**Background**

Small venues, mobile DJs and hire firms want a compact LED moving head that throws a narrow beam and aims it on command from a lighting desk. One person carries it, stands it on a stage or hangs it upside down from a truss, and runs it for a whole evening.

**Goals**

- Beam no wider than 3.5 degrees, from an LED driven at 100 W.
- At least six colours and six patterns, besides plain white.
- An effect that splits the beam into at least six circling beams and can be taken out again.
- Pan of at least 450 degrees and tilt of at least 240, both with positive end stops.
- Half a turn of pan, from rest to rest, within one second.
- The head stays where it is when the mains is switched off.

**Constraints**

- 3,000 lamps a year.
- Base no larger than 240 x 170 mm, including everything fixed to its panels but no plugs.
- Height no more than 330 mm at any tilt. Moving parts stay within a 230 mm circle about the pan axis.
- Mass no more than 5 kg. One hand must be able to carry it.
- Hangs from a truss clamp with an M12 bolt, and takes a separate safety cable.
- With the base bolted down, a 50 N push on the head does no damage.
- Mains 100 to 240 V through a C14 inlet; input no more than 150 W.
- DMX512 in and out on three-pin XLR, with an address that can be set on the lamp.
- Dry indoor use in rooms up to 35 °C, six hours at full output.

---

**A small gate in a short head**

The beam angle and the swept circle decide the head. The beam's angle is the opening at the focus divided by the front lens's focal length. A 6 mm opening would be easy to fill with light, but at 3.5 degrees (0.061 rad) it needs 6 / 0.061 = 98 mm of focal length. I use a 3.5 mm gate and a 70 mm lens: 3.5 / 70 = 0.05 rad, or 2.9 degrees. The longer lens would add 28 mm to the head. Its front corner, now 82.7 mm ahead of the tilt axis and 47.8 mm off the beam, would then swing at about 121 mm and leave the 230 mm circle.

Two 10 mm glass condensers, dome to dome, image the 3 x 3 mm emitter on the gate. I estimate that a quarter of the LED's light passes it and a fifth leaves the lamp. That is the price of a narrow beam in a short head. The condensers' holder is black anodised aluminium, because it takes up much of the rest and must pass the heat on to the sink.

Two 60 mm wheels overlap at the gate, each with eight places: one open and seven filters or patterns. The colour wheel is 1 mm aluminium with bonded glass filters, the pattern wheel 0.5 mm stainless steel. Each sits on its own 28 mm stepper. An eight-facet prism turns in a bearing on a swinging arm. Its two motors hang behind their plate and the wheel motors stand in front of theirs, side by side in the same 21 mm of the head's length. There is no room to swing a prism wider than 24 mm, so it passes only about two fifths of the beam.

The LED, with the light that is absorbed near it, gives off roughly 93 W of heat. The sink's fins have 21 gaps x 2 walls x 18 x 76 mm, or 0.057 m². In still air, at about 8 W/m²K, that would run some 204 K above the room, so a 60 mm fan blows into the fins. I expect about 0.4 K/W, which is 37 K above the room. The LED's junction may run 67 K hotter still, at 139 °C in a 35 °C room. An LED allowed only 125 °C would be 14 K over, so I specify one rated for 150 °C.

**More than a turn of pan**

I take 540 degrees of pan and 270 of tilt, the travels that most desks expect. A slip ring would allow endless pan, but nobody asks for that, and it would put wearing contacts in the LED's supply. The wires go through the hollow shafts instead, so their twist must be limited.

A lug against a fixed post stops short of 360 degrees. I therefore put a loose steel ring between them. From mid-travel, with the ring's finger opposite, the pulley's lug turns 161.6 degrees before it picks up the finger, then carries it 108.4 degrees to a post: 270 each way. Tilt needs less than a turn, so its lug meets two posts directly.

For half a turn in a second the yoke must accelerate at 4π = 12.6 rad/s². About 2.5 kg turns, at an effective radius of some 70 mm, which is 0.012 kg m² and needs 0.15 N m. A 20 mm long NEMA 17 motor holds 0.14 N m and gives about half of that when running, so direct drive fails. A 16 to 80 tooth belt makes it 0.35 N m. Both axes use this drive, and each belt is tightened by sliding its motor in slots.

The pan shaft runs in two 17 x 26 x 5 bearings, 16.5 mm apart between centres. A 50 N push at the highest point of the head, 243 mm above the lower bearing, loads the upper one with 50 x 243 / 16.5 = 740 N, about four fifths of its static rating.

**A yoke that lets the head drop in**

The frame is 3 mm steel. A one-piece U would have 135 mm arms on a 144 mm floor. During the second bend the first arm's tip would come within (144 - 135) x 0.71 = 6 mm of the brake punch's centre plane and hit the tool. So one arm is a separate flat plate. Both arms are open at the top, and the head is lowered in with its bearings already on their pivots.

Screws in clearance holes would leave the two bearings out of line by their play. Three pairs of 2 mm spring pins set one housing to the frame, the frame to the loose arm, and that arm to the other housing.

Motor current holds the tilt while the lamp is on. With the mains off only the motor's detent is left, so the head must balance. A 6 mm steel plate round the fan weighs 139 g and sits 44 mm behind the axis: 0.139 x 9.81 x 44 = 60 N mm. I expect about 5 N mm to remain.

**The base**

The 24 V, 150 W supply and the LED's converter go in the base, where their mass doesn't have to be moved. A 40 mm fan draws air across both. A 2 mm steel chassis makes the floor and sides, and a hood makes the top, front and rear. Two moulded covers carry the handles. Under the floor a steel strap takes the clamp's bolt and a second one the safety cable, each on two M6 screws. Both fit within the 11 mm height of the feet.

**Making 3,000 a year**

Moulds pay at this volume; progressive dies don't. The head covers, front ring, yoke shells and side covers are moulded in flame-retardant ABS or PC-ABS. The head covers are two like halves from one tool, and so are the yoke shells; they meet in a tongue and rebate, and the head's vents run along the mould's pull. Sheet parts are laser cut and most of them bent, with clinched nuts where the sheet is too thin to tap. Shafts, housings and hubs are turned from aluminium bar with each bearing seat ending at a shoulder. The large pulleys and the prism arm are moulded in glass-filled nylon. Motors, belts, bearings, fans, glass, supply and sockets are bought.

**Order of assembly**

1. Fit the chassis with feet, straps, fan, supply and converter.
2. Build the pan drive under the open hood, thread the harness through the shaft, plug in and close the base.
3. Pin and screw the loose arm to the frame, add the tilt motor and driver board, and screw the frame to the pan shaft.
4. Build the head on its sink and side plates, lower it in, and pin and screw both bearing housings.
5. Bring the LED's lead through the hollow pivot, close the head, fit the tilt pulley and belt, and close the yoke.
6. Set the focus from outside by turning the lens cell, then lock it with silicone.

**Check**

- Beam: met, 2.9 degrees.
- LED at 100 W: missed. The converter has to give the LED's full 7.1 A, which is 7.1 x 14 = 99.4 W, but its circuit is not yet designed: there is only a bare board. At 6.3 A the input would stay near 130 W, but the LED would get only about 86 W. The price is an input of about 146 W, close to the 150 W limit, and a sink at 35 + 93 x 0.4 = 72 °C.
- Colours and patterns: met, seven of each and an open place on each wheel.
- Split beam: met, eight beams, but dimmer than the plain beam by more than half.
- Pan and tilt: met, 540 and 270 degrees between stops.
- Half a turn in a second: to be tested; the torque is about twice the need.
- Head stays put without power: to be tested against the motor's detent. There is no brake. The prism arm does drop to a stop, and has to be homed at the next start by the program still to be written.
- Base: met, 210 x 151 mm over the menu keys and fuse cap.
- Height: met, 298 mm at the worst tilt, about 30 degrees from upright.
- Swept circle: met, about 202 mm, set by the yoke.
- Mass: met, 4.4 kg. Carrying by one handle: to be tested before release at 4 x 4.4 x 9.81 = 173 N, since 50 N barely exceeds the lamp's own 43 N and a jerk could drop it on a foot.
- Hanging: to be tested under load. The M12 bolt's head fits the 8.2 mm gap in its strap, but the strap has to be unscrewed to put the bolt in or take it out. A screw left loose then could drop the lamp, so the strap's two M6 screws carry a nylon locking patch. A used patch grips less, so the manual has to call for two new screws each time the strap goes back on, and ten have to lie in the box; neither the manual nor these spares are in the model yet. They are tightened to 8 N m, which clamps with about 8 / (0.2 x 0.006) = 6700 N each. The cable has its own strap. Both hang on the same floor sheet, so that sheet needs a load test.
- 50 N push: to be tested. One arm alone would see 50 x 89.5 / 47.4 = 94 N/mm² beside the tilt motor's opening, against a yield of 235; the deck that the pan housing hangs from is not yet worked out.
- Mains and input: the supply takes 100 to 240 V through a C14 inlet. I expect about 146 W, only 4 W below the limit; to be tested.
- DMX and address: missed. Two XLR connectors, four keys and a window for the display are in place, but the control board's circuit is not yet designed. The DMX receiver, the processor and its program, the memory for the address and the display have to be worked out. So has the driver board's circuit, which runs the tilt and effect motors.
- Six hours at 35 °C: to be tested. The sink should reach about 72 °C and the LED's junction 122 to 139 °C, against the 150 °C it is rated for. Up to 139 - 72 = 67 K of that arises between junction and sink, where more air doesn't help. Nothing is sealed, so dust will reach the optics in time.

The model doesn't have the circuits of the control, driver, converter and sensor boards yet.

design.py (build123d, millimetres) builds the pieces and their assembly, and ends with product, the parts list, where each made piece names the folder of its shop programs. Its other words: bodies: what moves as one, the first standing still; joins: how the copies of a body hold; joints: a tree, each at 0 in the pose drawn; stops: copies that meet at the end of a range; couples: gears, screws, belts and cables; followers: pushed along until they touch; cables: drawn only; order: each copy with the way it comes from, and how far; show: about six seconds of the product at work; pushed: stays until it is moved on; yearly: how many are made in a year; spec: the ratings, loads, sizes and flows of such a product. Part 1 of 3:

FILE: design.py
"""LED beam moving head, 100 W: a base, a yoke that pans and a head that tilts."""
import math
from functools import cache

from build123d import *


THIN, THICK, PLATE, PCB, WALL = 1.5, 2, 3, 1.6, 2.3  # steel in head, base and yoke; boards; mouldings
M3_FREE, M4_FREE, M3_SUNK, M3_CONE = 3.4, 4.5, 4, 6.72  # screw holes; the countersink suits ISO 10642
CLINCH = {3: (4.2, 6.3, 1.5), 4: (5.4, 7.9, 2), 6: (8.7, 11, 4)}  # self-clinching nuts: shank, body, height
M3_CLINCH = CLINCH[3][0]  # standoffs have the same shank

# Base
BASE_X, BASE_Y, DECK, PANEL_X = 70, 75, 77, 69.7
FOOT_H, FOOT_D, FOOT_TIP, FOOT_SEAT, FOOT_X, FOOT_Y = 11, 18.5, 16, 4, 56, 63
BASE_H, BASE_MID = DECK - FOOT_H, (DECK + FOOT_H) / 2
TOP_SCREW_X, TOP_SCREW_Y, HOOD_SCREW_Y, HOOD_SCREW_Z = 10, 55, 64, 22
PILLOW = [(71, 8.5, 9.5), (62, 11.5, 19), (52, 14.5, 26), (42, 17, 29), (21, 19, 30), (0, 19.5, 30)]  # side cover: x, rise at its edge, at its crown
GRIP_X, GRIP_FLOOR, GRIP_BACK, GRIP_WAIST, GRIP_END = 36.3, 2.8, 24, 7, 10.5
SIDE_SCREW_X, SIDE_RECESS = 46.5, 11.4
VENT_W, VENT_PITCH, VENTS = 3.2, 6.2, (20, 26, 33, 33, 33, 33, 26, 20)
FUSE_Y, FUSE_Z, FUSE_FLAT = -43, 49.5, 5.5
INLET_Y, INLET_Z, INLET_CUT, INLET_PITCH = -6.5, 26, (27.5, 20), 40  # IEC 60320 C14
XLR_Y, XLR_Z, XLR_CUT, XLR_FLANGE, XLR_HOLES = (-20, 7), 56, 24, (26, 31), ((-9.5, 12), (9.5, -12))  # XLR D size
SUPPLY_X, SUPPLY_Z, SUPPLY, SUPPLY_PITCH, SUPPLY_POST = -6, 43, (76.2, 50.8), (69.9, 44.5), 8  # 3 x 2 inch, 28 high at most
PARTITION_Y, PARTITION_W, PARTITION_H, PARTITION_SCREWS = -35, 79, 57, [(SUPPLY_X + x, -26.5) for x in (-30, 30)]
FLOOR_EARTH, HOOD_EARTH = (48, 17), (-50, 33)  # earth studs; the powder is masked 12 across round each
STRAP_PITCH, STRAP_GAP, BRACKET_W, EYE_W, EYE_Y = 50, (26, 8.2), 32, 14, 36  # hanging bracket and safety eye, between the feet
CLAMP_HOLE = 13  # for the M12 bolt of a truss clamp
BASE_FAN, HEAD_FAN = (40, 10, 32, 3.5), (60, 15, 50, 4.3)  # side, depth, screw pitch, screw hole

# Cable ties hold the harness at both ends of each hollow shaft
TIE_W, TIE_PITCH, PAN_BUNDLE, TILT_BUNDLE = 6.5, 10, 4, 6.5
BASE_TIE, YOKE_TIE, ARM_TIE, HEAD_TIE = (-39, 0, 26), (0, 26), (22.5, 0), (21.5, -4)

# Boards: size, screw pitch and the places of their plugs
CONTROL, CONTROL_PITCH, CONTROL_POST = (124, 52), (84, 43), 10
DISPLAY_AT, DISPLAY, WINDOW_T, MIC_AT = (0, 10), (52, 21), 1, (40, 11)
BUTTONS = [(x, -15) for x in (-24, -8, 8, 24)]
CONTROL_PLUGS = {"supply": (54, -20), "dmx": (28, 22), "motor": (-54, 20), "sensor": (-33, 14), "fan": (-54, -20), "link": (-34, -12), "dim": (-33, -21)}
DRIVER, DRIVER_PITCH, DRIVER_POST, DRIVER_Z = (62, 80), (44, 67), 6, 151
DRIVER_PLUGS = {"colour": (-20, 26.5), "gobo": (0, 26.5), "swing": (20, 26.5), "tilt": (-20, -24), "spin": (20, -24), "colour home": (-13, 35), "gobo home": (-3.5, 35),
                "heat": (5, 35), "fan": (12.5, 35), "tilt home": (-5, -24), "link": (5, -24), "supply": (12, -33)}
CONVERTER, CONVERTER_PITCH, CONVERTER_POST, CONVERTER_AT = (70, 38), (63, 31), 10, (-8, 39)  # the LED's, in front of the base fan
CONVERTER_PLUGS = {"supply": (-29.5, 5.5), "led": (22, 13), "yoke": (-30, -4), "dim": (-30, -9.5)}
SENSOR, SENSOR_PITCH, SENSOR_WINDOW, SENSOR_PLUG = (10, 28), 20, (9.5, 11), (2.4, 0)

# Pan and tilt drives, measured from the motor's face toward the belt
BIG_MOTOR, SMALL_MOTOR = (42.3, 31, 3, 22, 15), (28, 23, 2.5, 16, 9)  # NEMA 17 and 11: side, screw pitch, thread, shaft, flat
MOTOR_L, PILOT, MOTOR_SHAFT, MOTOR_FLAT = 20, 22, 5, 2
BEARING, PRISM_BEARING = (17, 19.9, 20.3, 26, 5), (25, 27.4, 29.6, 32, 4)  # 6803 and 6705: four diameters, width
SHAFT_D, SHOULDER_D, LIP_D, NECK_D, SEAT_D, SEAT_W = 17, 19.5, 23, 23.6, 26, 5
TIGHT, EASY = 0.01, 0.03  # a shaft's oversize in its bearings (m5), and its play in a hub
HARNESS_D, CABLE_BORE = 11, 13  # bores of the driven shafts and of the cable pivot, through which the plugs pass one by one
GUARD_D, GUARD_L = 17, 2.5  # the cable pivot reaches through its side plate, and keeps the harness off the sheet's edge
FLAT, GROOVE_Z, GROOVE_D, GROOVE_W, SHAFT_END = 7.5, 16.3, 16.2, 1.1, 19  # groove for DIN 471
HOUSING_D, HOUSING_R, HOUSING_THREAD, TILT_HOUSING_L, PAN_HOUSING_L, PAN_LIP = 40, 16.5, 8, 7, 23, 1.5
OUTER_SPACER, INNER_SPACER, SPACER_L = (NECK_D, SEAT_D - 0.1), (SHAFT_D + 0.1, SHOULDER_D), PAN_HOUSING_L - PAN_LIP - 2 * SEAT_W  # bore, outside
BELT_PITCH, BELT_W, BELT_Z, SMALL_TEETH, BIG_TEETH = 2, 6, 12, 16, 80  # GT2
FLANGE_Z, TEETH_Z, WEB_Z, PULLEY_L, PULLEY_BORE, PULLEY_SCREW_Z, SMALL_HUB = 7, 8.5, 13.5, 16, 22, 19.5, 13
HUB_Z, HUB_D, HUB_SCREW_Z, HUB_BOLT_R, SPIGOT_D = 6.5, 38, 10, 15.5, PULLEY_BORE - 0.15
LUG_R, LUG_D, LUG_Z, POST_D, FINGER_W, PAN_POST_R, SENSOR_R = 23, 6.5, 4, 5.5, 8, 30, 25.5
PAN, PAN_MOTOR, PAN_Z = 270, (40, 40), DECK - THICK - PAN_HOUSING_L
PAN_FLANGE, PAN_FLANGE_T, PAN_BOLT_R = 34, 8, 13
TILT, TILT_DROP = 135, 88.5

# Like shells meet in a lap: a tongue toward +y, its rebate toward -y
LAP, LAP_LIP, LAP_PLAY = 1.5, 1.1, 0.15

# Yoke
TILT_Z, LEAN = 202.5, 33
YOKE_Z, YOKE_X, STRIP_X, ARCH_Z, STRIP_Z, YOKE_R = 83, 38, 19, 197, 199.5, 7
YOKE_Y, BEVEL_Y = 99, 90
LEDGE_W, LEDGE_H = 2, 0.9  # the narrow step round each arm's bevel
CRADLE = [(58, 240), (58, 145.5), (48.2, 135.5), (46.5, 119), (33, 106)]  # the yoke's inner outline
FRAME_Z, FRAME_X, ARM_Y, SHELL_SCREW, SHELL_BOSS = 86.5, 27, 72, (25, 97), (64, 163)
ARM_TOP, ARM_R, ARM_SCREWS = TILT_Z + 22, 16, [(x, z) for z in (100, 110) for x in (-12, 12)]
# Spring pins, ISO 8752, set the board arm on the frame and each tilt housing on its arm, so that both bearings lie in line
PIN_D, PIN_L, PIN_WALL, PIN_SLOT, ARM_PINS = 2, 10, 0.4, 0.24, [(-21, 105), (21, 105)]

# Head: z runs along the beam from the tilt axis; rows are z, half height, half width, fullness
BARREL = [(72.2, 51.5, 51.5, 2), (59, 54, 53.4, 2.2), (45, 55.8, 54.6, 2.45), (30, 56.7, 55, 2.7), (15, 57, 55, 2.9), (0, 57.1, 55, 3), (-14, 56.9, 55, 3.1),
          (-26, 56.5, 55, 3.1), (-35, 56.2, 54.7, 3.1), (-41, 55, 53.9, 3.1), (-47, 51.6, 51.8, 3.2), (-54, 46.6, 47.5, 3.3), (-61, 41.2, 41, 3.4), (-69, 35, 32, 3.4)]
TAIL, TAIL_LEAN = [(0, -67.6), (20, -66.4), (40, -60), (60, -42)], 7
BAND_H = 0.7  # the raised saddle; its rows are angle from the top, radius, front edge, rear edge
BAND = [(0, 57, 10, -26), (15, 58, 10.3, -26), (30, 61, 14.5, -24), (40, 61.5, 22, -21), (50, 60, 32.3, -16.5), (60, 58, 37.3, -13), (70, 56.5, 38.6, -11.7), (81, 55, 39.3, -10.8), (92, 55, 39.3, -10.5)]
LABEL_Z, LABEL, LABEL_DEPTH = 27, (23, 9), 0.8
SLOT_W, SLOT_PITCH, REAR_SLOTS = 3.5, 8, 10
OUTLETS, OUTLET_Z, OUTLET = 6, -39.5, (4.8, 22)  # opposite the ends of the fins
SIDE_VENTS, SIDE_VENT_L = (15, 21.5, 28), 16  # behind the yoke's arms; they let part of the fan's air out past wheels and motors
BAFFLE_Z, BAFFLE_GAP = -53, 1  # a rib round the fan keeps warm air from its inlet
FRONT_SCREW, REAR_SCREW, RECESS = (22, 37.5, 54.5), (38, 41, -37), 7.4  # x of the seat, y, z
RING_Z, FRONT_Z, RING_R, FRONT_R = 72.3, 82.7, 51.5, 47.8
SPIGOT_R, SPIGOT_Z = 48.6, 69.5  # the ring reaches into the covers and shuts the light in

# Inside the head
SIDE_Y, PIVOT_FLANGE, PIVOT_FLANGE_T, PIVOT_BOLT_R = 44, 32, 5, 12.7
SINK_Z, SINK_BASE, SINK_H, FIN, FIN_PITCH, SINK_SCREW, SINK_THREAD = -17, 6, 24, 1, 3.5, (21, -29), 7.8
WEIGHT, WEIGHT_T, WEIGHT_R, WEIGHT_SCREWS = (76, 90), 6, 14, [(0, -41), (0, 41)]  # balances the head about its pivots
LED_BOARD, PAD, EMITTER, EMITTER_H = (22, 36), 0.2, 3, 0.8
CONIC, CONDENSER, LENS = -0.6, (10, 4.3, 4.4), (64, 18.5, 34.3)  # aspheric lenses: diameter, thickness, radius at the crown
# Two condensers, dome to dome, image the emitter on the gate; heights are from the LED's board
CONDENSER_Z, CONDENSER_GAP, LENS_BED = EMITTER_H + 3.5, 0.5, 0.1
CONDENSER_TOP = CONDENSER_Z + 2 * CONDENSER[1] + CONDENSER_GAP
LED_SCREW_Y, HOLDER_D, HOLDER_FOOT, HOLDER_NECK, HOLDER_H = 3 * FIN_PITCH, 27, 5.5, 14, CONDENSER_TOP + 0.4
HOLDER_BORE, HOLDER_STOP = CONDENSER[0] + 0.2, CONDENSER[0] - 1
WHEEL_R, WHEEL_D, WHEEL_TURN, PLACES, MAGNET_R, WHEEL_SENSOR_R = 25, 60, 30, 8, 17.5, 19.5
LUG_MAGNET, WHEEL_MAGNET, MAGNET_H = 3, 5, 2
GOBO_Z, GOBO_T, GATE, GOBO_BAR, COLOUR_Z, COLOUR_T, FILTER_D = 4.7, 0.5, 3.5, 0.8, 1.5, 1, 10
WHEEL_HUB, WHEEL_HUB_L, WHEEL_BOLT_R = 15, 7, 5
WHEEL_PLATE_Z, PRISM_PLATE_Z, PLATE_SCREW_X, TAB_H = 8.5, 31, 21.5, 7
WHEEL_SCREW, PRISM_SCREW = (PLATE_SCREW_X, WHEEL_PLATE_Z + TAB_H), (PLATE_SCREW_X, PRISM_PLATE_Z + THIN - TAB_H)
PRISM_MOTOR, PRISM_D, PEG_D, CAP_D, FACETS = (21, 25), 24, 3, 4.5, 8
CORD, SHEAVE, PRISM_SHEAVE, SHEAVE_Z, CORD_Z, ARM_Z, ARM_T = 1.5, 10, 29, 33.2, (34.7, 37.4), 39.5, 5
INSERT_D, INSERT_L = 4, 5  # brass, M3, for the prism arm's set screw
ARM_HUB, ARM_HUB_L, ARM_BOSS, ARM_SCREW_Z, ARM_SEAT = 12, 2 * INSERT_D, 8.5, ARM_Z + INSERT_D, PRISM_BEARING[3] + 0.05
IDLER_BORE, IDLER_TOP, SPIN_TOP, SPIN_SCREW_Z = MOTOR_SHAFT + 0.1, ARM_Z - 0.2, ARM_Z + 4, ARM_Z + 1
# The front lens, f 70, is focused from outside by screwing its cell 2.5 in or out; a dab of silicone then locks the thread
LENS_Z, CELL_D, CELL_PITCH, CELL_L, CELL_BORE, CELL_STOP = 63, 68, 1, 8, LENS[0] + 0.3, LENS[0] - 3
CELL_KEY_D, CELL_KEY_DEPTH, CELL_KEYS = 1.5, 2, [(0, -31.9), (0, 31.9)]  # holes for a pin spanner
COLLAR_Z, COLLAR_TOP, RING_SCREW = 64, 72, (12.5, 37.5)
FILTERS = {"Red": "#d01818", "Green": "#18b040", "Blue": "#1838d0", "Yellow": "#e8d820", "Orange": "#f08018", "Cyan": "#20c8d8", "Magenta": "#d020b0"}

UP = (Align.CENTER, Align.CENTER, Align.MIN)


def slope(degrees):
    return math.tan(math.radians(degrees))


def polar(radius, degrees):
    return radius * math.cos(math.radians(degrees)), radius * math.sin(math.radians(degrees))


def corners(x, y):
    return [(-x, -y), (x, -y), (x, y), (-x, y)]


def both_sides(half):
    return [(-a, *rest) for a, *rest in half[::-1] if a] + half


def meeting(d1, d2, radius):
    """The angle between two pins that touch on one circle."""
    return 2 * math.degrees(math.asin((d1 + d2) / 4 / radius))


def tip_radius(teeth):
    return teeth * BELT_PITCH / (2 * math.pi) - 0.25


PAN_HOUSING_HOLES, TILT_HOUSING_HOLES = corners(*polar(HOUSING_R, 45)), [(-HOUSING_R, 0), (HOUSING_R, 0)]
HOUSING_PINS = [polar(HOUSING_R, a) for a in (30, 210)]
HUB_BOLTS = [polar(HUB_BOLT_R, a) for a in (45, 165, 285)]
# The stops, placed from the travel
PICK_UP = 180 - math.degrees(math.asin((FINGER_W + LUG_D) / 2 / LUG_R))
PAN_POSTS = [polar(PAN_POST_R, 180 + way * (PAN - PICK_UP + math.degrees(math.asin((FINGER_W + POST_D) / 2 / PAN_POST_R)))) for way in (1, -1)]
TILT_POSTS = [polar(LUG_R, way * (TILT + meeting(POST_D, LUG_D, LUG_R))) for way in (1, -1)]
PEG_R = SMALL_MOTOR[1] / math.sqrt(2)
SWING = 90 - 2 * meeting(CAP_D, PEG_D, PEG_R)
# Each wheel's place, with its x pointing away from the beam
WHEELS = [Rot(0, 0, turn) * Pos(WHEEL_R, 0) for turn in (-WHEEL_TURN, 180 + WHEEL_TURN)]
FRONT_PANEL = Plane((-PANEL_X, 0, BASE_MID), (0, -1, 0), (-1, 0, 0)).location
REAR_PANEL = Plane((PANEL_X, 0, 0), (0, 1, 0), (1, 0, 0)).location


def turned(*profile):
    """A profile of (radius, z), revolved."""
    with BuildPart() as part:
        with BuildSketch(Plane.XZ):
            Polygon(*profile, align=None)
        revolve(axis=Axis.Z)
    return part.part


def flange(t, width, height, corner=2):
    """A bend of radius t that starts at the origin along x, and its leg, which rises to that height."""
    with BuildPart() as leg:
        with BuildSketch(Plane.XZ):
            with BuildLine():
                RadiusArc((0, 0), (2 * t, 2 * t), -2 * t)
                Polyline((2 * t, 2 * t), (2 * t, height), (t, height), (t, 2 * t))
                RadiusArc((t, 2 * t), (0, t), t)
                Line((0, t), (0, 0))
            make_face()
        extrude(amount=width / 2, both=True)
        if corner:
            fillet(leg.edges().filter_by(Axis.X).group_by(Axis.Z)[-1], corner)
    return leg.part


def seam(body, outer, inner, side, x):
    """A strip of a half shell's rim between two insets, on one side of y = 0, drawn out to x."""
    rim, hollow = (body(inset).faces().sort_by(Axis.X)[0] for inset in (outer, inner))
    with BuildPart() as strip:
        extrude(rim - hollow, amount=x, dir=(1, 0, 0))
        split(bisect_by=Plane((0, LAP_PLAY * (side > 0), 0), z_dir=(0, side, 0)))
    return strip.part


def tongue(body):
    return seam(body, LAP_LIP + LAP_PLAY, WALL, 1, -LAP)


def rebate(body):
    return seam(body, LAP_LIP, WALL + 0.7, -1, LAP + LAP_PLAY)


def sensor_seat(hole):
    """The window that a Hall board looks through, and its two screw holes."""
    with BuildSketch() as seat:
        RectangleRounded(*SENSOR_WINDOW, 1)
        with GridLocations(0, SENSOR_PITCH, 1, 2):
            Circle(hole / 2)
    return seat.sketch


def tie_holes(turn):
    with BuildSketch() as holes:
        with PolarLocations(TIE_PITCH / 2, 2, turn):
            Circle(M4_FREE / 2)
    return holes.sketch


def motor_slots(turn):
    """Slots for a NEMA 17 face, along which the belt is tightened."""
    with BuildSketch() as slots:
        SlotCenterToCenter(2, PILOT + 0.4, rotation=turn)
        with GridLocations(BIG_MOTOR[1], BIG_MOTOR[1], 2, 2):
            SlotCenterToCenter(2, M3_FREE, rotation=turn)
    return slots.sketch


def small_motor_seat():
    """Holes for a NEMA 11 face."""
    with BuildSketch() as seat:
        Circle(PILOT / 2 + 0.1)
        with GridLocations(SMALL_MOTOR[1], SMALL_MOTOR[1], 2, 2):
            Circle(1.4)
    return seat.sketch


def d_shape(diameter, flat):
    """A circle with a flat toward +x."""
    with BuildSketch() as shape:
        Circle(diameter / 2)
        with Locations((flat + diameter / 2, 0)):
            Rectangle(diameter, diameter, mode=Mode.SUBTRACT)
    return shape.sketch


# ---------------------------------------------------------------- base

def make_chassis():
    edge_x, edge_y, top = PANEL_X - 3 * THICK, BASE_Y - 2 * THICK, DECK - THICK
    with BuildPart() as chassis:
        with BuildSketch(Plane.XY.offset(FOOT_H)):
            Rectangle(2 * edge_x, 2 * edge_y)
            Rectangle(2 * (PANEL_X - THICK - 0.3), 2 * HOOD_SCREW_Y - 20)
            with Locations(*corners(FOOT_X, FOOT_Y), *PARTITION_SCREWS):
                Circle(M3_CLINCH / 2, mode=Mode.SUBTRACT)
            with Locations(CONVERTER_AT), GridLocations(*CONVERTER_PITCH, 2, 2):
                Circle(M3_CLINCH / 2, mode=Mode.SUBTRACT)
            with Locations(FLOOR_EARTH):
                Circle(2, mode=Mode.SUBTRACT)
            with Locations((0, 0), (0, EYE_Y)), GridLocations(STRAP_PITCH, 0, 2, 1):
                Circle(CLINCH[6][0] / 2, mode=Mode.SUBTRACT)
        extrude(amount=THICK)
        with Locations((0, 0, FOOT_H)), PolarLocations(edge_x, 2), GridLocations(0, 2 * HOOD_SCREW_Y, 1, 2):
            add(flange(THICK, 14, HOOD_SCREW_Z + 6 - FOOT_H))
        with Locations((0, 0, FOOT_H)), PolarLocations(edge_y, 2, 90):
            add(flange(THICK, 116, BASE_H - 3 * THICK, 5))
        with PolarLocations(BASE_Y, 2, 90), Locations(Pos(0, 0, top - 2 * THICK) * Rot(0, -90, 0)):
            add(flange(THICK, 2 * TOP_SCREW_X + 12, BASE_Y - TOP_SCREW_Y + 5))
        with BuildSketch(Plane.XY.offset(top)), Locations(*corners(TOP_SCREW_X, TOP_SCREW_Y)):
            Circle(M3_CLINCH / 2)
        extrude(amount=-THICK, mode=Mode.SUBTRACT)
        with BuildSketch(Plane.YZ), Locations((-HOOD_SCREW_Y, HOOD_SCREW_Z), (HOOD_SCREW_Y, HOOD_SCREW_Z)):
            Circle(M3_CLINCH / 2)
        extrude(amount=PANEL_X, both=True, mode=Mode.SUBTRACT)
        with BuildSketch(Plane.XZ), Locations((-SIDE_SCREW_X, BASE_MID), (SIDE_SCREW_X, BASE_MID)):
            Circle(CLINCH[4][0] / 2)
        extrude(amount=BASE_Y, both=True, mode=Mode.SUBTRACT)
        with BuildSketch(Plane.XZ), Locations((0, BASE_MID)):  # air inlet, and the way to the supply's plugs
            RectangleRounded(76, 42, 6)
        extrude(amount=BASE_Y, mode=Mode.SUBTRACT)
        with BuildSketch(Plane.XZ), Locations((0, BASE_MID)):  # the fan and its studs
            Circle(BASE_FAN[0] / 2 - 1.5)
            with GridLocations(BASE_FAN[2], BASE_FAN[2], 2, 2):
                Circle(1.5)
        extrude(amount=-BASE_Y, mode=Mode.SUBTRACT)
    return chassis.part


def make_partition():  # carries the supply and walls it off from the pan drive
    with BuildPart() as partition:
        with BuildSketch(Plane.XY.offset(FOOT_H + THICK)):
            with Locations((SUPPLY_X, PARTITION_Y + THICK)):
                Rectangle(PARTITION_W, 12, align=(Align.CENTER, Align.MIN))
            with Locations(*PARTITION_SCREWS):
                Circle(M3_FREE / 2, mode=Mode.SUBTRACT)
        extrude(amount=THICK)
        with Locations(Location((SUPPLY_X, PARTITION_Y + THICK, FOOT_H + THICK), -90)):
            add(flange(THICK, PARTITION_W, PARTITION_H))
        with BuildSketch(Plane.XZ.offset(-PARTITION_Y)), Locations((SUPPLY_X, SUPPLY_Z)), GridLocations(*SUPPLY_PITCH, 2, 2):
            Circle(M3_CLINCH / 2)
        extrude(amount=THICK, mode=Mode.SUBTRACT)
    return partition.part

def strap(width):
    """A hat section, with its crown on z = 0 and its feet against the chassis."""
    inside, high = STRAP_GAP[0] / 2, STRAP_GAP[1] + THICK
    with BuildPart() as hat:
        Box(2 * (inside - THICK), width, THICK, align=UP)
        with PolarLocations(inside - THICK, 2):
            add(flange(THICK, width, high - 2 * THICK, 0))
        with PolarLocations(inside, 2), Locations(Plane((0, 0, high - 2 * THICK), (0, 0, 1), (1, 0, 0))):
            add(flange(THICK, width, STRAP_PITCH / 2 + 8 - inside, 3))
        with GridLocations(STRAP_PITCH, 0, 2, 1):
            Cylinder(3.3, high, align=UP, mode=Mode.SUBTRACT)
    return hat.part


def make_hanging_bracket():
    with BuildPart() as bracket:
        add(strap(BRACKET_W))
        Hole(CLAMP_HOLE / 2)
    return bracket.part


def make_safety_eye():
    return strap(EYE_W)

def make_hood():
    edge = PANEL_X - 2 * THICK
    with BuildPart() as hood:
        with BuildSketch(Plane.XY.offset(DECK)):
            Rectangle(2 * edge, 2 * BASE_Y)
            Circle(LIP_D / 2, mode=Mode.SUBTRACT)
        extrude(amount=-THICK)
        with PolarLocations(edge, 2), Locations(Pos(0, 0, DECK) * Rot(180, 0, 0)):
            add(flange(THICK, 2 * BASE_Y, BASE_H, 1))
        with Locations((0, 0, DECK)), Locations(*corners(TOP_SCREW_X, TOP_SCREW_Y), *PAN_HOUSING_HOLES):
            CounterSinkHole(M3_SUNK / 2, M3_CONE / 2, THICK, 90)
        with PolarLocations(0, 2), Locations(REAR_PANEL), Locations(*both_sides([(HOOD_SCREW_Y, HOOD_SCREW_Z)])):
            CounterSinkHole(M3_SUNK / 2, M3_CONE / 2, THICK, 90)
        with BuildSketch(Plane(FRONT_PANEL)):  # display, buttons and microphone
            with Locations(DISPLAY_AT):
                RectangleRounded(*DISPLAY, 1)
            with Locations(*BUTTONS):
                Circle(2.25)
            with Locations(MIC_AT):
                Circle(1.25)
            with GridLocations(*CONTROL_PITCH, 2, 2):
                Circle(M3_CLINCH / 2)
        extrude(amount=-THICK, mode=Mode.SUBTRACT)
        with BuildSketch(Plane(REAR_PANEL)):
            with Locations((FUSE_Y, FUSE_Z)):
                add(d_shape(12.2, FUSE_FLAT + 0.1))
            with Locations(HOOD_EARTH):
                Circle(2)
            with Locations((INLET_Y, INLET_Z)):
                RectangleRounded(*INLET_CUT, 2)
                with GridLocations(INLET_PITCH, 0, 2, 1):
                    Circle(M3_FREE / 2)
            with Locations(*[(y, XLR_Z) for y in XLR_Y]):
                Circle(XLR_CUT / 2)
                with Locations(*XLR_HOLES):
                    Circle(M3_FREE / 2)
        extrude(amount=-THICK, mode=Mode.SUBTRACT)
    return hood.part


@cache
def pillow(inset):
    """The side cover's swelling body, shrunk by inset."""
    with BuildPart() as body:
        for x, edge, crown in both_sides(PILLOW[::-1]):
            with BuildSketch(Plane.YZ.offset(x)):
                with BuildLine():
                    top = ThreePointArc((-34, edge - 1.2 * inset), (0, crown - 1.2 * inset), (34, edge - 1.2 * inset))
                    Polyline(top @ 1, (34, -2), (-34, -2), top @ 0)
                make_face()
        loft()
        with BuildSketch():
            RectangleRounded(2 * (BASE_X - inset), BASE_H - 2 * inset, max(4 - inset, 1.5))
        extrude(amount=32, taper=1, mode=Mode.INTERSECT)
    return body.part


def grip_outline(inset):
    """The handle's waisted bar, which flares into the pillars."""
    with BuildSketch() as bar:
        with BuildLine():
            for way in (1, -1):
                ThreePointArc((-GRIP_X - 1, way * (GRIP_END - inset)), (0, way * (GRIP_WAIST - inset)), (GRIP_X + 1, way * (GRIP_END - inset)))
                Line((way * (GRIP_X + 1), inset - GRIP_END), (way * (GRIP_X + 1), GRIP_END - inset))
        make_face()
    return bar.sketch


@cache
def finger_room():
    """The upper half of the hollow behind and above the handle."""
    with BuildPart() as behind:
        with BuildSketch(Plane.XZ), Locations((0, (GRIP_FLOOR + GRIP_BACK) / 2)):
            Rectangle(2 * GRIP_X - 0.6, GRIP_BACK - GRIP_FLOOR)
        extrude(amount=-60, taper=-0.6)
    with BuildPart() as room:
        with BuildSketch(Plane.XZ), Locations((0, GRIP_FLOOR + 30)):
            Rectangle(2 * GRIP_X - 0.6, 60)
        extrude(amount=-60, taper=-0.6)
        with BuildSketch(Plane.XY.offset(GRIP_BACK)):
            add(grip_outline(0))
        extrude(amount=45, mode=Mode.SUBTRACT)
        fillet([e for e in room.edges() if abs(e.center().X) > GRIP_X - 1 and 5 < e.center().Y < 15 and e.length > 35], 4)
        add(behind.part)
    return room.part


def side_recesses(grow):
    with BuildPart() as pins:
        with Locations((-SIDE_SCREW_X, 0, GRIP_FLOOR - grow), (SIDE_SCREW_X, 0, GRIP_FLOOR - grow)):
            Cone(SIDE_RECESS / 2 - 0.5 + grow, SIDE_RECESS / 2 + 0.2 + grow, 36, align=UP)
    return pins.part


def make_side_cover():
    with BuildPart() as pillars:
        add(pillow(WALL))
        with BuildSketch():
            Rectangle(2 * (GRIP_X + WALL), 2 * BASE_H)
        extrude(amount=32, taper=-0.6, mode=Mode.SUBTRACT)
        with BuildSketch(), PolarLocations(SIDE_SCREW_X, 2):  # screw bosses, tied to the inner walls
            Circle(SIDE_RECESS / 2 + 1.4)
            Rectangle(9, 8, align=(Align.MAX, Align.CENTER))
        extrude(amount=32, taper=-1, mode=Mode.SUBTRACT)
    with BuildPart() as panel:  # sunk into the handle
        with BuildSketch(Plane.XY.offset(PILLOW[-1][2] - 2.2)):
            add(grip_outline(2.6))
            Rectangle(66, BASE_H, mode=Mode.INTERSECT)
        extrude(amount=5, taper=-2)
        with Locations((-22.5, 0, PILLOW[-1][2] - 2.2)):
            Cylinder(1, 3)
    with BuildPart() as cover:
        add(pillow(0))
        add([finger_room(), mirror(finger_room(), Plane.XZ, mode=Mode.PRIVATE)], mode=Mode.SUBTRACT)
        fillet(cover.faces().filter_by(GeomType.BSPLINE).sort_by(SortBy.AREA)[-1].edges(), 1.5)
        add([pillars.part, panel.part, side_recesses(0)], mode=Mode.SUBTRACT)
        with BuildSketch():
            with GridLocations(2 * SIDE_SCREW_X, 0, 2, 1):
                Circle(M4_FREE / 2)
            for k, length in enumerate(VENTS):
                with Locations(((k - (len(VENTS) - 1) / 2) * VENT_PITCH, 0)):
                    RectangleRounded(VENT_W, length, 1)
        extrude(amount=GRIP_FLOOR + 1, taper=1, mode=Mode.SUBTRACT)
    return cover.part


def make_display_window():
    with BuildPart() as window:
        with BuildSketch():
            RectangleRounded(DISPLAY[0] + 10, DISPLAY[1] + 8, 3)
        extrude(amount=WINDOW_T)
    return window.part


def board(size, holes):
    with BuildPart() as plate:
        with BuildSketch():
            RectangleRounded(*size, 2)
            with Locations(*holes):
                Circle(1.6, mode=Mode.SUBTRACT)
        extrude(amount=PCB)
    return plate.part


def make_control_board():
    return board(CONTROL, corners(CONTROL_PITCH[0] / 2, CONTROL_PITCH[1] / 2))


def make_driver_board():
    return board(DRIVER, corners(DRIVER_PITCH[0] / 2, DRIVER_PITCH[1] / 2))


def make_converter_board():
    return board(CONVERTER, corners(CONVERTER_PITCH[0] / 2, CONVERTER_PITCH[1] / 2))


def make_sensor_board():
    return board(SENSOR, [(0, -SENSOR_PITCH / 2), (0, SENSOR_PITCH / 2)])


# ---------------------------------------------------------------- pan and tilt drives

def housing(length, lip, holes):
    """A bearing seat, open at z = 0; the plate that is screwed on there keeps the bearing in."""
    with BuildPart() as part:
        add(turned((SEAT_D / 2 + 0.3, 0), (HOUSING_D / 2, 0), (HOUSING_D / 2, -length), (NECK_D / 2, -length), (NECK_D / 2, lip - length), (SEAT_D / 2, lip - length), (SEAT_D / 2, -0.3)))
        with Locations(*holes):  # M3 from either end
            Hole(1.25)
            with Locations((0, 0, 0), Location((0, 0, -length), (180, 0, 0))):
                Hole(1.5, HOUSING_THREAD)
    return part.part


def make_pan_housing():
    return housing(PAN_HOUSING_L, PAN_LIP, PAN_HOUSING_HOLES)


def make_tilt_housing():
    with BuildPart() as part:
        add(housing(TILT_HOUSING_L, TILT_HOUSING_L - SEAT_W, TILT_HOUSING_HOLES))
        with Locations(*HOUSING_PINS):
            Hole(PIN_D / 2)
    return part.part


def spacer(bore, outside):
    with BuildPart() as sleeve:
        Cylinder(outside / 2, SPACER_L, align=UP)
        Hole(bore / 2)
    return sleeve.part


def make_bearing_spacer():
    return spacer(*OUTER_SPACER)


def make_inner_spacer():
    """It sets the inner rings apart: the lower one is pressed up to it."""
    return spacer(*INNER_SPACER)


def shaft_outline(end, seat, back, flange_d, flange_t):
    """From the tip along bearing seat and shoulder to the flange."""
    tip, tight = (SHAFT_D - EASY) / 2, (SHAFT_D + TIGHT) / 2
    return [(tip - 0.5, end), (tip, end - 0.5), (tip, 0), (tight, -0.5), (tight, -seat), (SHOULDER_D / 2, -seat), (SHOULDER_D / 2, flange_t - back), (flange_d / 2, flange_t - back), (flange_d / 2, -back)]


PAN_SHAFT = shaft_outline(SHAFT_END, PAN_HOUSING_L - PAN_LIP, FRAME_Z - PAN_Z, PAN_FLANGE, PAN_FLANGE_T)
DRIVE_PIVOT, CABLE_PIVOT = (shaft_outline(end, SEAT_W, ARM_Y - SIDE_Y - THIN, PIVOT_FLANGE, PIVOT_FLANGE_T) for end in (SHAFT_END, PLATE))
GUARD_Z = CABLE_PIVOT[-1][1] - GUARD_L
GUARD_OUTSIDE = [(GUARD_D / 2, GUARD_Z), (GUARD_D / 2, GUARD_Z + GUARD_L)]
GUARD_MOUTH = [(CABLE_BORE / 2 + 1.5, GUARD_Z), (CABLE_BORE / 2 + 0.4, GUARD_Z + 0.6), (CABLE_BORE / 2, GUARD_Z + 1.6)]
PAN_BOLTS, PIVOT_BOLTS = corners(*polar(PAN_BOLT_R, 45)), [polar(PIVOT_BOLT_R, a) for a in (30, 150, 270)]


def shaft(outline, bolts, bolt_d, driven=True):
    end, back, bore = outline[0][1], outline[-1][1], (HARNESS_D if driven else CABLE_BORE) / 2
    mouth = [(bore + 0.4, back), (bore, back + 0.4)] if driven else GUARD_OUTSIDE[::-1] + GUARD_MOUTH
    with BuildPart() as part:
        add(turned(*outline, *mouth, (bore, end - 0.4), (bore + 0.4, end)))
        with Locations(*bolts):
            Hole(bolt_d / 2)
        if driven:  # the set screw's flat and the circlip's groove
            with Locations((FLAT + 2, 0, 0)):
                Box(4, SHAFT_D, end, align=UP, mode=Mode.SUBTRACT)
            add(turned((GROOVE_D / 2, GROOVE_Z), (SHAFT_D, GROOVE_Z), (SHAFT_D, GROOVE_Z + GROOVE_W), (GROOVE_D / 2, GROOVE_Z + GROOVE_W)), mode=Mode.SUBTRACT)
    return part.part


def make_pan_shaft():
    return shaft(PAN_SHAFT, PAN_BOLTS, 4)


def make_drive_pivot():
    return shaft(DRIVE_PIVOT, PIVOT_BOLTS, 3)


def make_cable_pivot():
    return shaft(CABLE_PIVOT, PIVOT_BOLTS, 3, driven=False)


def toothed(teeth):
    with BuildSketch() as wheel:
        Circle(tip_radius(teeth))
        with PolarLocations(tip_radius(teeth), teeth):
            SlotOverall(1.5, 1.14, mode=Mode.SUBTRACT)
    return wheel.sketch


def set_screw_hole(z, length, d=3):
    with BuildPart() as hole:
        with Locations(along_x(0, 0, z)):
            Cylinder(d / 2, length, align=UP)
    return hole.part


def make_pulley_hub():
    """Its neck bears on the inner ring and carries the stop ring; one set screw meets the shaft's flat."""
    with BuildPart() as hub:
        add(turned((0, 0), (SHOULDER_D / 2, 0), (SHOULDER_D / 2, HUB_Z), (HUB_D / 2, HUB_Z), (HUB_D / 2, WEB_Z), (SPIGOT_D / 2, WEB_Z), (SPIGOT_D / 2, PULLEY_L), (0, PULLEY_L)))
        Hole(SHAFT_D / 2)
        with Locations(*HUB_BOLTS):
            Hole(1.5)
        with PolarLocations(0, 2, 0, 180):
            add(set_screw_hole(HUB_SCREW_Z, HUB_D, 4), mode=Mode.SUBTRACT)
    return hub.part


def make_large_pulley():
    tip = tip_radius(BIG_TEETH)
    with BuildPart() as room:  # for the hub; the lug's root runs up to the web
        with Locations((0, 0, FLANGE_Z)):
            Cone(tip - 2.5, tip - 2.6, WEB_Z - FLANGE_Z, align=UP)
        with Locations((LUG_R, 0, FLANGE_Z)):
            Cone(LUG_D / 2, LUG_D / 2 + 0.1, WEB_Z - FLANGE_Z, align=UP, mode=Mode.SUBTRACT)
    with BuildPart() as pulley:
        with BuildSketch(Plane.XY.offset(TEETH_Z)):
            add(toothed(BIG_TEETH))
        extrude(amount=PULLEY_L - TEETH_Z)
        with Locations((0, 0, FLANGE_Z)):
            Cylinder(tip + 1.5, TEETH_Z - FLANGE_Z, align=UP)
        add(room.part, mode=Mode.SUBTRACT)
        with Locations((LUG_R, 0, LUG_Z)):  # stop lug, which carries the home magnet
            Cylinder(LUG_D / 2, FLANGE_Z - LUG_Z, align=UP)
            Cylinder(LUG_MAGNET / 2 + 0.1, MAGNET_H, align=UP, mode=Mode.SUBTRACT)
        Hole(PULLEY_BORE / 2)
        with Locations(*HUB_BOLTS):
            Hole(M3_FREE / 2)
    return pulley.part


def make_stop_ring():
    with BuildPart() as ring:
        with BuildSketch() as flat:
            Circle(15)
            Rectangle(PAN_POST_R + 2, FINGER_W, align=(Align.MAX, Align.CENTER))
            fillet(flat.vertices().filter_by(lambda v: v.X < 0), 1)
            Circle(SHOULDER_D / 2 + 0.25, mode=Mode.SUBTRACT)
        extrude(amount=PLATE)
    return ring.part


def make_pan_plate():
    with BuildPart() as plate:
        with BuildSketch():
            Circle(PAN_POST_R + 5)
            Rectangle(2 * BASE_X, -2 * (PARTITION_Y + 2.5), mode=Mode.INTERSECT)
            Rectangle(-BASE_TIE[0] - PLATE, 14, align=(Align.MAX, Align.CENTER))
            with Locations(PAN_MOTOR):
                RectangleRounded(42, 42, 4)
            Rectangle(PAN_MOTOR[0] + 10, 44, 45, (Align.MIN, Align.CENTER))
            Circle(LIP_D / 2, mode=Mode.SUBTRACT)
            with Locations(PAN_MOTOR):
                add(motor_slots(45), mode=Mode.SUBTRACT)
            with Locations((SENSOR_R, 0)):
                add(sensor_seat(3), mode=Mode.SUBTRACT)
            with Locations(*PAN_POSTS):
                Circle(1.5, mode=Mode.SUBTRACT)
        extrude(amount=-PLATE)
        with Locations(Location((BASE_TIE[0] + PLATE, 0, 0), (0, 180, 0))):  # leg for the harness's tie
            add(flange(PLATE, 14, PAN_Z - BASE_TIE[2] + TIE_PITCH))
        with BuildSketch(Plane.YZ.offset(BASE_TIE[0])), Locations((0, BASE_TIE[2] - PAN_Z)):
            add(tie_holes(90))
        extrude(amount=-PLATE, mode=Mode.SUBTRACT)
        with Locations(*[Location((x, y, -PLATE), (180, 0, 0)) for x, y in PAN_HOUSING_HOLES]):
            CounterSinkHole(M3_SUNK / 2, M3_CONE / 2, PLATE, 90)
    return plate.part


# ---------------------------------------------------------------- yoke

@cache
def fork(way):
    """What is cut from the top of an arm: the slot that a pivot drops into, and the holes for its housing's screws and pins."""
    with BuildPart() as cutter:
        with BuildSketch():
            Circle(LIP_D / 2)
            Rectangle(SHAFT_D + 1, 30, align=(Align.CENTER, Align.MIN))
            with Locations(*HOUSING_PINS):
                Circle(PIN_D / 2)
        extrude(amount=PLATE)
        with Locations(*TILT_HOUSING_HOLES):
            Cylinder(M3_SUNK / 2, PLATE, align=UP)
            with Locations((0, 0, PLATE)):
                Cone(M3_SUNK / 2, M3_CONE / 2, (M3_CONE - M3_SUNK) / 2, align=(Align.CENTER, Align.CENTER, Align.MAX))
    return ARMS[way] * cutter.part


def make_yoke_frame():  # floor and drive arm
    with BuildPart() as frame:
        with BuildSketch(Plane.XY.offset(FRAME_Z)):
            with Locations((0, -PLATE / 2)):
                Rectangle(2 * FRAME_X, 2 * ARM_Y - 3 * PLATE)
            Circle(HARNESS_D / 2 + 1, mode=Mode.SUBTRACT)
            with Locations(*PAN_BOLTS):
                Circle(M4_FREE / 2, mode=Mode.SUBTRACT)
            with Locations(YOKE_TIE):
                add(tie_holes(0), mode=Mode.SUBTRACT)
        extrude(amount=PLATE)
        with Locations((0, 0, FRAME_Z)), PolarLocations(FRAME_X, 2):
            add(flange(PLATE, 2 * SHELL_SCREW[0] + 14, 15))
        with Locations(Location((0, PLATE - ARM_Y, FRAME_Z), -90)):
            add(flange(PLATE, 2 * FRAME_X, ARM_TOP - FRAME_Z, ARM_R))
        with Locations(Location((0, ARM_Y - 2 * PLATE, FRAME_Z), 90)):
            add(flange(PLATE, 2 * FRAME_X, ARM_SCREWS[-1][1] + 5 - FRAME_Z))
        with BuildSketch(Plane.YZ), Locations(*both_sides([SHELL_SCREW])):
            Circle(1.5)
        extrude(amount=YOKE_X, both=True, mode=Mode.SUBTRACT)
        with BuildSketch(Plane.XZ):
            with Locations(*ARM_SCREWS):
                Circle(1.5)
            with Locations(*ARM_PINS):
                Circle(PIN_D / 2)
        extrude(amount=-YOKE_Y, mode=Mode.SUBTRACT)
        with BuildSketch(Plane.XZ), Locations((0, TILT_Z)):
            with Locations((0, -TILT_DROP)):
                add(motor_slots(90))
            with Locations((0, -SENSOR_R)):
                add(sensor_seat(3), rotation=90)
            with Locations(*TILT_POSTS):
                Circle(1.5)
        extrude(amount=YOKE_Y, mode=Mode.SUBTRACT)
        add(fork(0), mode=Mode.SUBTRACT)
    return frame.part


def make_board_arm():
    with BuildPart() as arm:
        with BuildSketch(Plane.XZ.offset(-ARM_Y)) as flat:
            Polygon(*both_sides([(FRAME_X, FRAME_Z + 2 * PLATE), (FRAME_X, ARM_TOP)]), align=None)
            fillet(flat.vertices().group_by(Axis.Y)[-1], ARM_R)
            with Locations(*ARM_SCREWS):
                Circle(M3_FREE / 2, mode=Mode.SUBTRACT)
            with Locations(*ARM_PINS):
                Circle(PIN_D / 2, mode=Mode.SUBTRACT)
            with Locations((0, DRIVER_Z)), GridLocations(*DRIVER_PITCH, 2, 2):
                Circle(M3_CLINCH / 2, mode=Mode.SUBTRACT)
            with Locations((-ARM_TIE[0], TILT_Z + ARM_TIE[1])):
                add(tie_holes(90), mode=Mode.SUBTRACT)
        extrude(amount=PLATE, dir=(0, 1, 0))
        add(fork(1), mode=Mode.SUBTRACT)
    return arm.part


def arch(*rows):
    """Both arms' outline, ruled between rows of y, radius and height of the centre."""
    with BuildPart() as body:
        for y, r, z in both_sides(list(rows)):
            with BuildSketch(Plane.XZ.offset(y)):
                with BuildLine():
                    top = CenterArc((0, z), r, 0, 90)
                    Polyline(top @ 1, (0, 0), (r, 0), top @ 0)
                make_face()
        loft(ruled=True)
    return body.part


@cache
def yoke_body(inset):
    """The half of the yoke toward +x, shrunk by inset."""
    half = [(YOKE_Y, YOKE_Z), (YOKE_Y, CRADLE[0][1]), *CRADLE]
    with BuildPart() as cradle:
        for x in (-1, YOKE_X + 1):
            with BuildSketch(Plane.YZ.offset(x)):
                Polygon(*both_sides(half), align=None)
                offset(amount=-inset - x * slope(1), kind=Kind.INTERSECTION)
        loft(ruled=True)
    strip = (YOKE_Y + 0.5 - inset, STRIP_X - 1.8 - inset / 4, STRIP_Z + 0.7)
    with BuildPart() as body:
        add(arch((BEVEL_Y - 0.6 * inset if inset else BEVEL_Y + LEDGE_W, YOKE_X - inset, ARCH_Z), strip))
        add(cradle.part, mode=Mode.INTERSECT)
        fillet([e for e in body.edges() if e.bounding_box().max.Z < YOKE_Z + inset + 1 and e.center().X > 1], YOKE_R - inset)
        if not inset:
            fillet([e for e in body.edges() if e.center().X > 1 and abs(e.center().Y) < CRADLE[0][0] + 2 and e.center().Z > YOKE_Z + YOKE_R + 1], 3)
            ledge = [(BEVEL_Y - 0.2, YOKE_X + 0.4), (BEVEL_Y + LEDGE_H - 0.1, YOKE_X - 0.6), (BEVEL_Y + LEDGE_H, YOKE_X - LEDGE_W)]
            add(arch(*[(y, r, ARCH_Z) for y, r in ledge], strip), mode=Mode.INTERSECT)
    return body.part


def yoke_openings():
    """Room for the pan shaft's flange and the two pivots."""
    with BuildPart() as openings:
        with Locations((0, 0, YOKE_Z)):
            Cylinder(PAN_FLANGE / 2 + 0.7, 10)
        with PolarLocations(CRADLE[0][0] + 2, 2, 90), Locations(along_x(0, 0, TILT_Z)):
            Cylinder(SHOULDER_D / 2 + 2, 6)
    return openings.part


def along_x(x, y, z):
    return Location((x, y, z), (0, 90, 0))

def pins(seats, diameter, length, draft):
    """Drafted pins along +x, from their seats."""
    with BuildPart() as part:
        with Locations(*[along_x(*seat) for seat in seats]):
            Cone(diameter / 2, diameter / 2 + length * slope(draft), length, align=UP)
    return part.part


def raised(seats, by):
    return [(x + by, y, z) for x, y, z in seats]


FRAME_SEATS = [(FRAME_X + 2 * PLATE, way * SHELL_SCREW[0], SHELL_SCREW[1]) for way in (-1, 1)]
ARM_SEATS = [(0, way * SHELL_BOSS[0], SHELL_BOSS[1]) for way in (1, -1)]  # a screw's seat, and the pilot that takes the other shell's
SHELL_RECESSES = raised([*FRAME_SEATS, ARM_SEATS[0]], WALL) + raised(ARM_SEATS[1:], 9)

def make_yoke_shell():
    with BuildPart() as room:
        add(yoke_body(WALL))
        add(pins(FRAME_SEATS + ARM_SEATS, 9.8, YOKE_X, 0.7), mode=Mode.SUBTRACT)  # screw bosses
        with BuildSketch(Plane.YZ), Locations(*[(way * (SHELL_BOSS[0] - 4), SHELL_BOSS[1]) for way in (1, -1)]):
            Rectangle(6, 6.5)
        extrude(amount=YOKE_X, taper=-0.7, mode=Mode.SUBTRACT)
    with BuildPart() as shell:
        add(yoke_body(0))
        add(room.part, mode=Mode.SUBTRACT)
        add(tongue(yoke_body))
        add([rebate(yoke_body), yoke_openings(), pins(SHELL_RECESSES, 6.2, YOKE_X, 0.7)], mode=Mode.SUBTRACT)
        add([pins([*FRAME_SEATS, ARM_SEATS[0]], M3_FREE, 4, 1), pins(ARM_SEATS[1:], 2.2, 10, 0.6)], mode=Mode.SUBTRACT)
    return shell.part


# ---------------------------------------------------------------- head

@cache
def barrel(inset):
    """The half of the head toward +x, shrunk by inset."""
    ways = [polar(1, 90 - 15 * k) for k in range(13)]
    with BuildPart() as body:
        for k, (z, high, wide, full) in enumerate(BARREL):
            ahead, behind = BARREL[max(k - 1, 0)], BARREL[min(k + 1, len(BARREL) - 1)]
            a, b = (BARREL[k][i] - inset * math.hypot(1, (ahead[i] - behind[i]) / (ahead[0] - behind[0])) for i in (1, 2))
            reach = [((abs(u) / a) ** full + (abs(v) / b) ** full) ** (-1 / full) for u, v in ways]
            with BuildSketch(Plane.XY.offset(z)):
                with BuildLine():
                    bow = Spline([(r * u, r * v * (1 - r * u * slope(1) / b)) for r, (u, v) in zip(reach, ways)], tangents=((1, -slope(1.5)), (-1, -slope(1.5))))
                    Line(bow @ 1, bow @ 0)
                make_face()
        loft()
        with BuildSketch(Plane.YZ.offset(-1)):
            with BuildLine():
                tail = Spline([(y, z + inset * (1 + (y / 70) ** 2)) for y, z in both_sides(TAIL)])
                Polyline(tail @ 1, (TAIL[-1][0], -90), (-TAIL[-1][0], -90), tail @ 0)
            make_face()
        extrude(amount=70, dir=(1, 0, slope(TAIL_LEAN)), mode=Mode.SUBTRACT)
    return body.part


@cache
def head_vents():
    """Slots that run along the mould's pull: air comes in at the tail and leaves on the shoulder."""
    with BuildPart() as blades:
        with BuildSketch(Plane.YZ.offset(3)):
            for y in [(k - (REAR_SLOTS - 1) / 2) * SLOT_PITCH for k in range(REAR_SLOTS)]:
                with Locations((y, TAIL[0][1] + (y / 15) ** 2 - 1)):
                    Rectangle(SLOT_W - 0.4, 16)
        extrude(amount=55, taper=-0.55)
        with BuildSketch(Plane.YZ.offset(38)), Locations((0, OUTLET_Z)), GridLocations(SLOT_PITCH, 0, OUTLETS, 1):
            Rectangle(*OUTLET)
        extrude(amount=22, taper=-1)
    return blades.part


COVER_SEATS = [(x, way * y, z) for x, y, z in (FRONT_SCREW, REAR_SCREW) for way in (-1, 1)]
COVER_RIM = Plane((0, 0, BARREL[0][0] - 0.05), z_dir=(slope(0.6), 0, 1))  # drafted


def side_openings():
    """Notches in the seam, for the pivots and for air."""
    with BuildPart() as openings:
        with BuildSketch(Plane.YZ.offset(-2 * LAP)), Locations(*[(0, z) for z in SIDE_VENTS]):
            Rectangle(4 * ARM_Y, SLOT_W + 0.3)
        extrude(amount=SIDE_VENT_L + 2 * LAP, taper=1)
        Cylinder(SHOULDER_D / 2 + 1, 4 * ARM_Y, rotation=(90, 0, 0))
    return openings.part


def make_head_cover():
    with BuildPart() as band:
        for angle, r, front, rear in both_sides(BAND):
            with BuildSketch(Plane.XZ.rotated((0, 0, angle))):
                Polygon((r - 3, rear - 3), (r + 5, rear + 5), (r + 5, front - 5), (r - 3, front + 3), align=None)
        loft()
        add(barrel(-BAND_H), mode=Mode.INTERSECT)
    with BuildPart() as label:
        with BuildSketch(Plane.YZ.offset(40)), Locations((0, LABEL_Z)):
            Ellipse(*LABEL)
        extrude(amount=25)
        add(barrel(LABEL_DEPTH), mode=Mode.SUBTRACT)
    with BuildPart() as baffle:
        with BuildSketch(Plane.YZ), Locations((0, BAFFLE_Z)):
            Rectangle(100, 0.9)
        extrude(amount=50, taper=-0.55)
        with BuildSketch(Plane.YZ), Locations((0, BAFFLE_Z)):
            Rectangle(HEAD_FAN[0] + 2 * BAFFLE_GAP + 0.6, 10)
        extrude(amount=HEAD_FAN[0] / 2 + BAFFLE_GAP, taper=0.6, mode=Mode.SUBTRACT)
    with BuildPart() as room:
        add(barrel(WALL))
        add(baffle.part, mode=Mode.SUBTRACT)
        add(pins(COVER_SEATS, RECESS + 2.8, 40, 1), mode=Mode.SUBTRACT)  # screw bosses
    with BuildPart() as cover:
        add(barrel(0))
        add(band.part)
        for cutter in (label.part, room.part, rebate(barrel)):
            add(cutter, mode=Mode.SUBTRACT)
        add(tongue(barrel))
        for cutter in (head_vents(), side_openings(), pins(raised(COVER_SEATS, WALL), RECESS - 0.5, 40, 1), pins(COVER_SEATS, M3_FREE, 4, 1)):
            add(cutter, mode=Mode.SUBTRACT)
        split(bisect_by=COVER_RIM, keep=Keep.BOTTOM)
    return cover.part


def ring_section(bore):
    """Skirt, face, funnel, the lens cell's collar and the spigot."""
    collar = CELL_D / 2 + WALL
    with BuildSketch() as section:
        with BuildLine():
            land = Line((RING_R, RING_Z), (RING_R - 0.03, RING_Z + 1.2))
            ThreePointArc(land @ 1, ((RING_R + FRONT_R) / 2 + 0.4, (RING_Z + FRONT_Z) / 2), (FRONT_R, FRONT_Z))
            Polyline((FRONT_R, FRONT_Z), (42, FRONT_Z), (CELL_D / 2 + 0.2, COLLAR_TOP), (bore[1], COLLAR_TOP), (bore[0], COLLAR_Z), (collar, COLLAR_Z),
                     (collar + 0.2, COLLAR_TOP - 0.8), (43, FRONT_Z - WALL), (FRONT_R - 1.6, FRONT_Z - WALL), (SPIGOT_R - 1.3, RING_Z + 4), (SPIGOT_R - 1.2, SPIGOT_Z),
                     (SPIGOT_R - 0.05, SPIGOT_Z), (SPIGOT_R, RING_Z), (RING_R, RING_Z))
        make_face()
        fillet(section.vertices().group_by(Axis.Y)[-1], 1.5)
    return section.sketch


def moulded_front_ring(bore):
    """With the collar's inner radius at its rear and its front."""
    with BuildPart() as bosses:
        with Locations(*[(x, y, COLLAR_Z) for x, y in corners(*RING_SCREW)]):
            Cone(4.8, 5.1, 18, align=UP)
        add(turned((CELL_D / 2 + 1, COLLAR_Z), (50, COLLAR_Z), (46, FRONT_Z - 1), (42.5, FRONT_Z - 1), (CELL_D / 2 + 1, COLLAR_TOP)), mode=Mode.INTERSECT)
    with BuildPart() as ring:
        with BuildSketch(Plane.XZ):
            add(ring_section(bore))
        revolve(axis=Axis.Z)
        add(bosses.part)
        with Locations(*[(x, y, COLLAR_Z + WALL) for x, y in corners(*RING_SCREW)]):
            Cone(3.1, 3.4, 18, align=UP, mode=Mode.SUBTRACT)
            Cylinder(M3_FREE / 2, 3 * WALL, mode=Mode.SUBTRACT)
    return ring.part


def make_front_ring():
    return moulded_front_ring((CELL_D / 2, CELL_D / 2))


# ---------------------------------------------------------------- inside the head

def make_side_plate():
    """Flat on z = 0, its outer face, with y along the beam."""
    edge, end, outside = FRONT_SCREW[0] - 2 * THIN, COLLAR_Z - 2 * THIN, SIDE_Y + THIN
    with BuildPart() as plate:
        with BuildSketch() as flat:
            Polygon(*both_sides([(edge, end), (edge, 44), (PLATE_SCREW_X + 5.5, 31), (PLATE_SCREW_X + 5.5, SINK_SCREW[1] - 6)]), align=None)
            fillet(flat.vertices().filter_by(lambda v: v.Y < 40), 3)
            Circle(GUARD_D / 2 + 0.15, mode=Mode.SUBTRACT)
            with Locations(*PIVOT_BOLTS, *both_sides([WHEEL_SCREW, PRISM_SCREW, SINK_SCREW])):
                Circle(M3_FREE / 2, mode=Mode.SUBTRACT)
            with Locations(HEAD_TIE):
                add(tie_holes(90), mode=Mode.SUBTRACT)
        extrude(amount=THIN)
        with Locations((0, FRONT_SCREW[2])), PolarLocations(edge, 2):
            add(flange(THIN, 11, outside - FRONT_SCREW[1] + 5.5))
        with Locations(Location((0, end, 0), 90)):
            add(flange(THIN, 2 * RING_SCREW[0] + 10, outside - LENS[0] / 2))
        with BuildSketch(Plane.YZ), Locations((FRONT_SCREW[2], outside - FRONT_SCREW[1])):
            Circle(M3_CLINCH / 2)
        extrude(amount=30, both=True, mode=Mode.SUBTRACT)
        with BuildSketch(Plane.XZ.offset(-COLLAR_Z)):
            with Locations(*both_sides([(RING_SCREW[0], outside - RING_SCREW[1])])):
                Circle(M3_CLINCH / 2)
            with Locations((0, outside)):  # room for the lens cell
                Circle(CELL_D / 2 + 0.5)
        extrude(amount=THIN, mode=Mode.SUBTRACT)
    return plate.part


def sink_section():
    """Thirteen gaps in the middle, a wider one for each pair of the fan's screws, and three beyond these."""
    gaps = [(k * FIN_PITCH, FIN_PITCH - FIN) for k in range(7)] + [(HEAD_FAN[2] / 2, FIN_PITCH)]
    gaps += [(HEAD_FAN[2] / 2 + FIN / 2 + k * FIN_PITCH, FIN_PITCH - FIN) for k in (1, 2, 3)]
    with BuildSketch() as section:
        Rectangle(2 * SIDE_Y, SINK_H, align=(Align.CENTER, Align.MAX))
        for y, width in both_sides(gaps):
            with Locations((y, -SINK_BASE)):
                RectangleRounded(width, SINK_H, 1, align=(Align.CENTER, Align.MAX), mode=Mode.SUBTRACT)
    return section.sketch
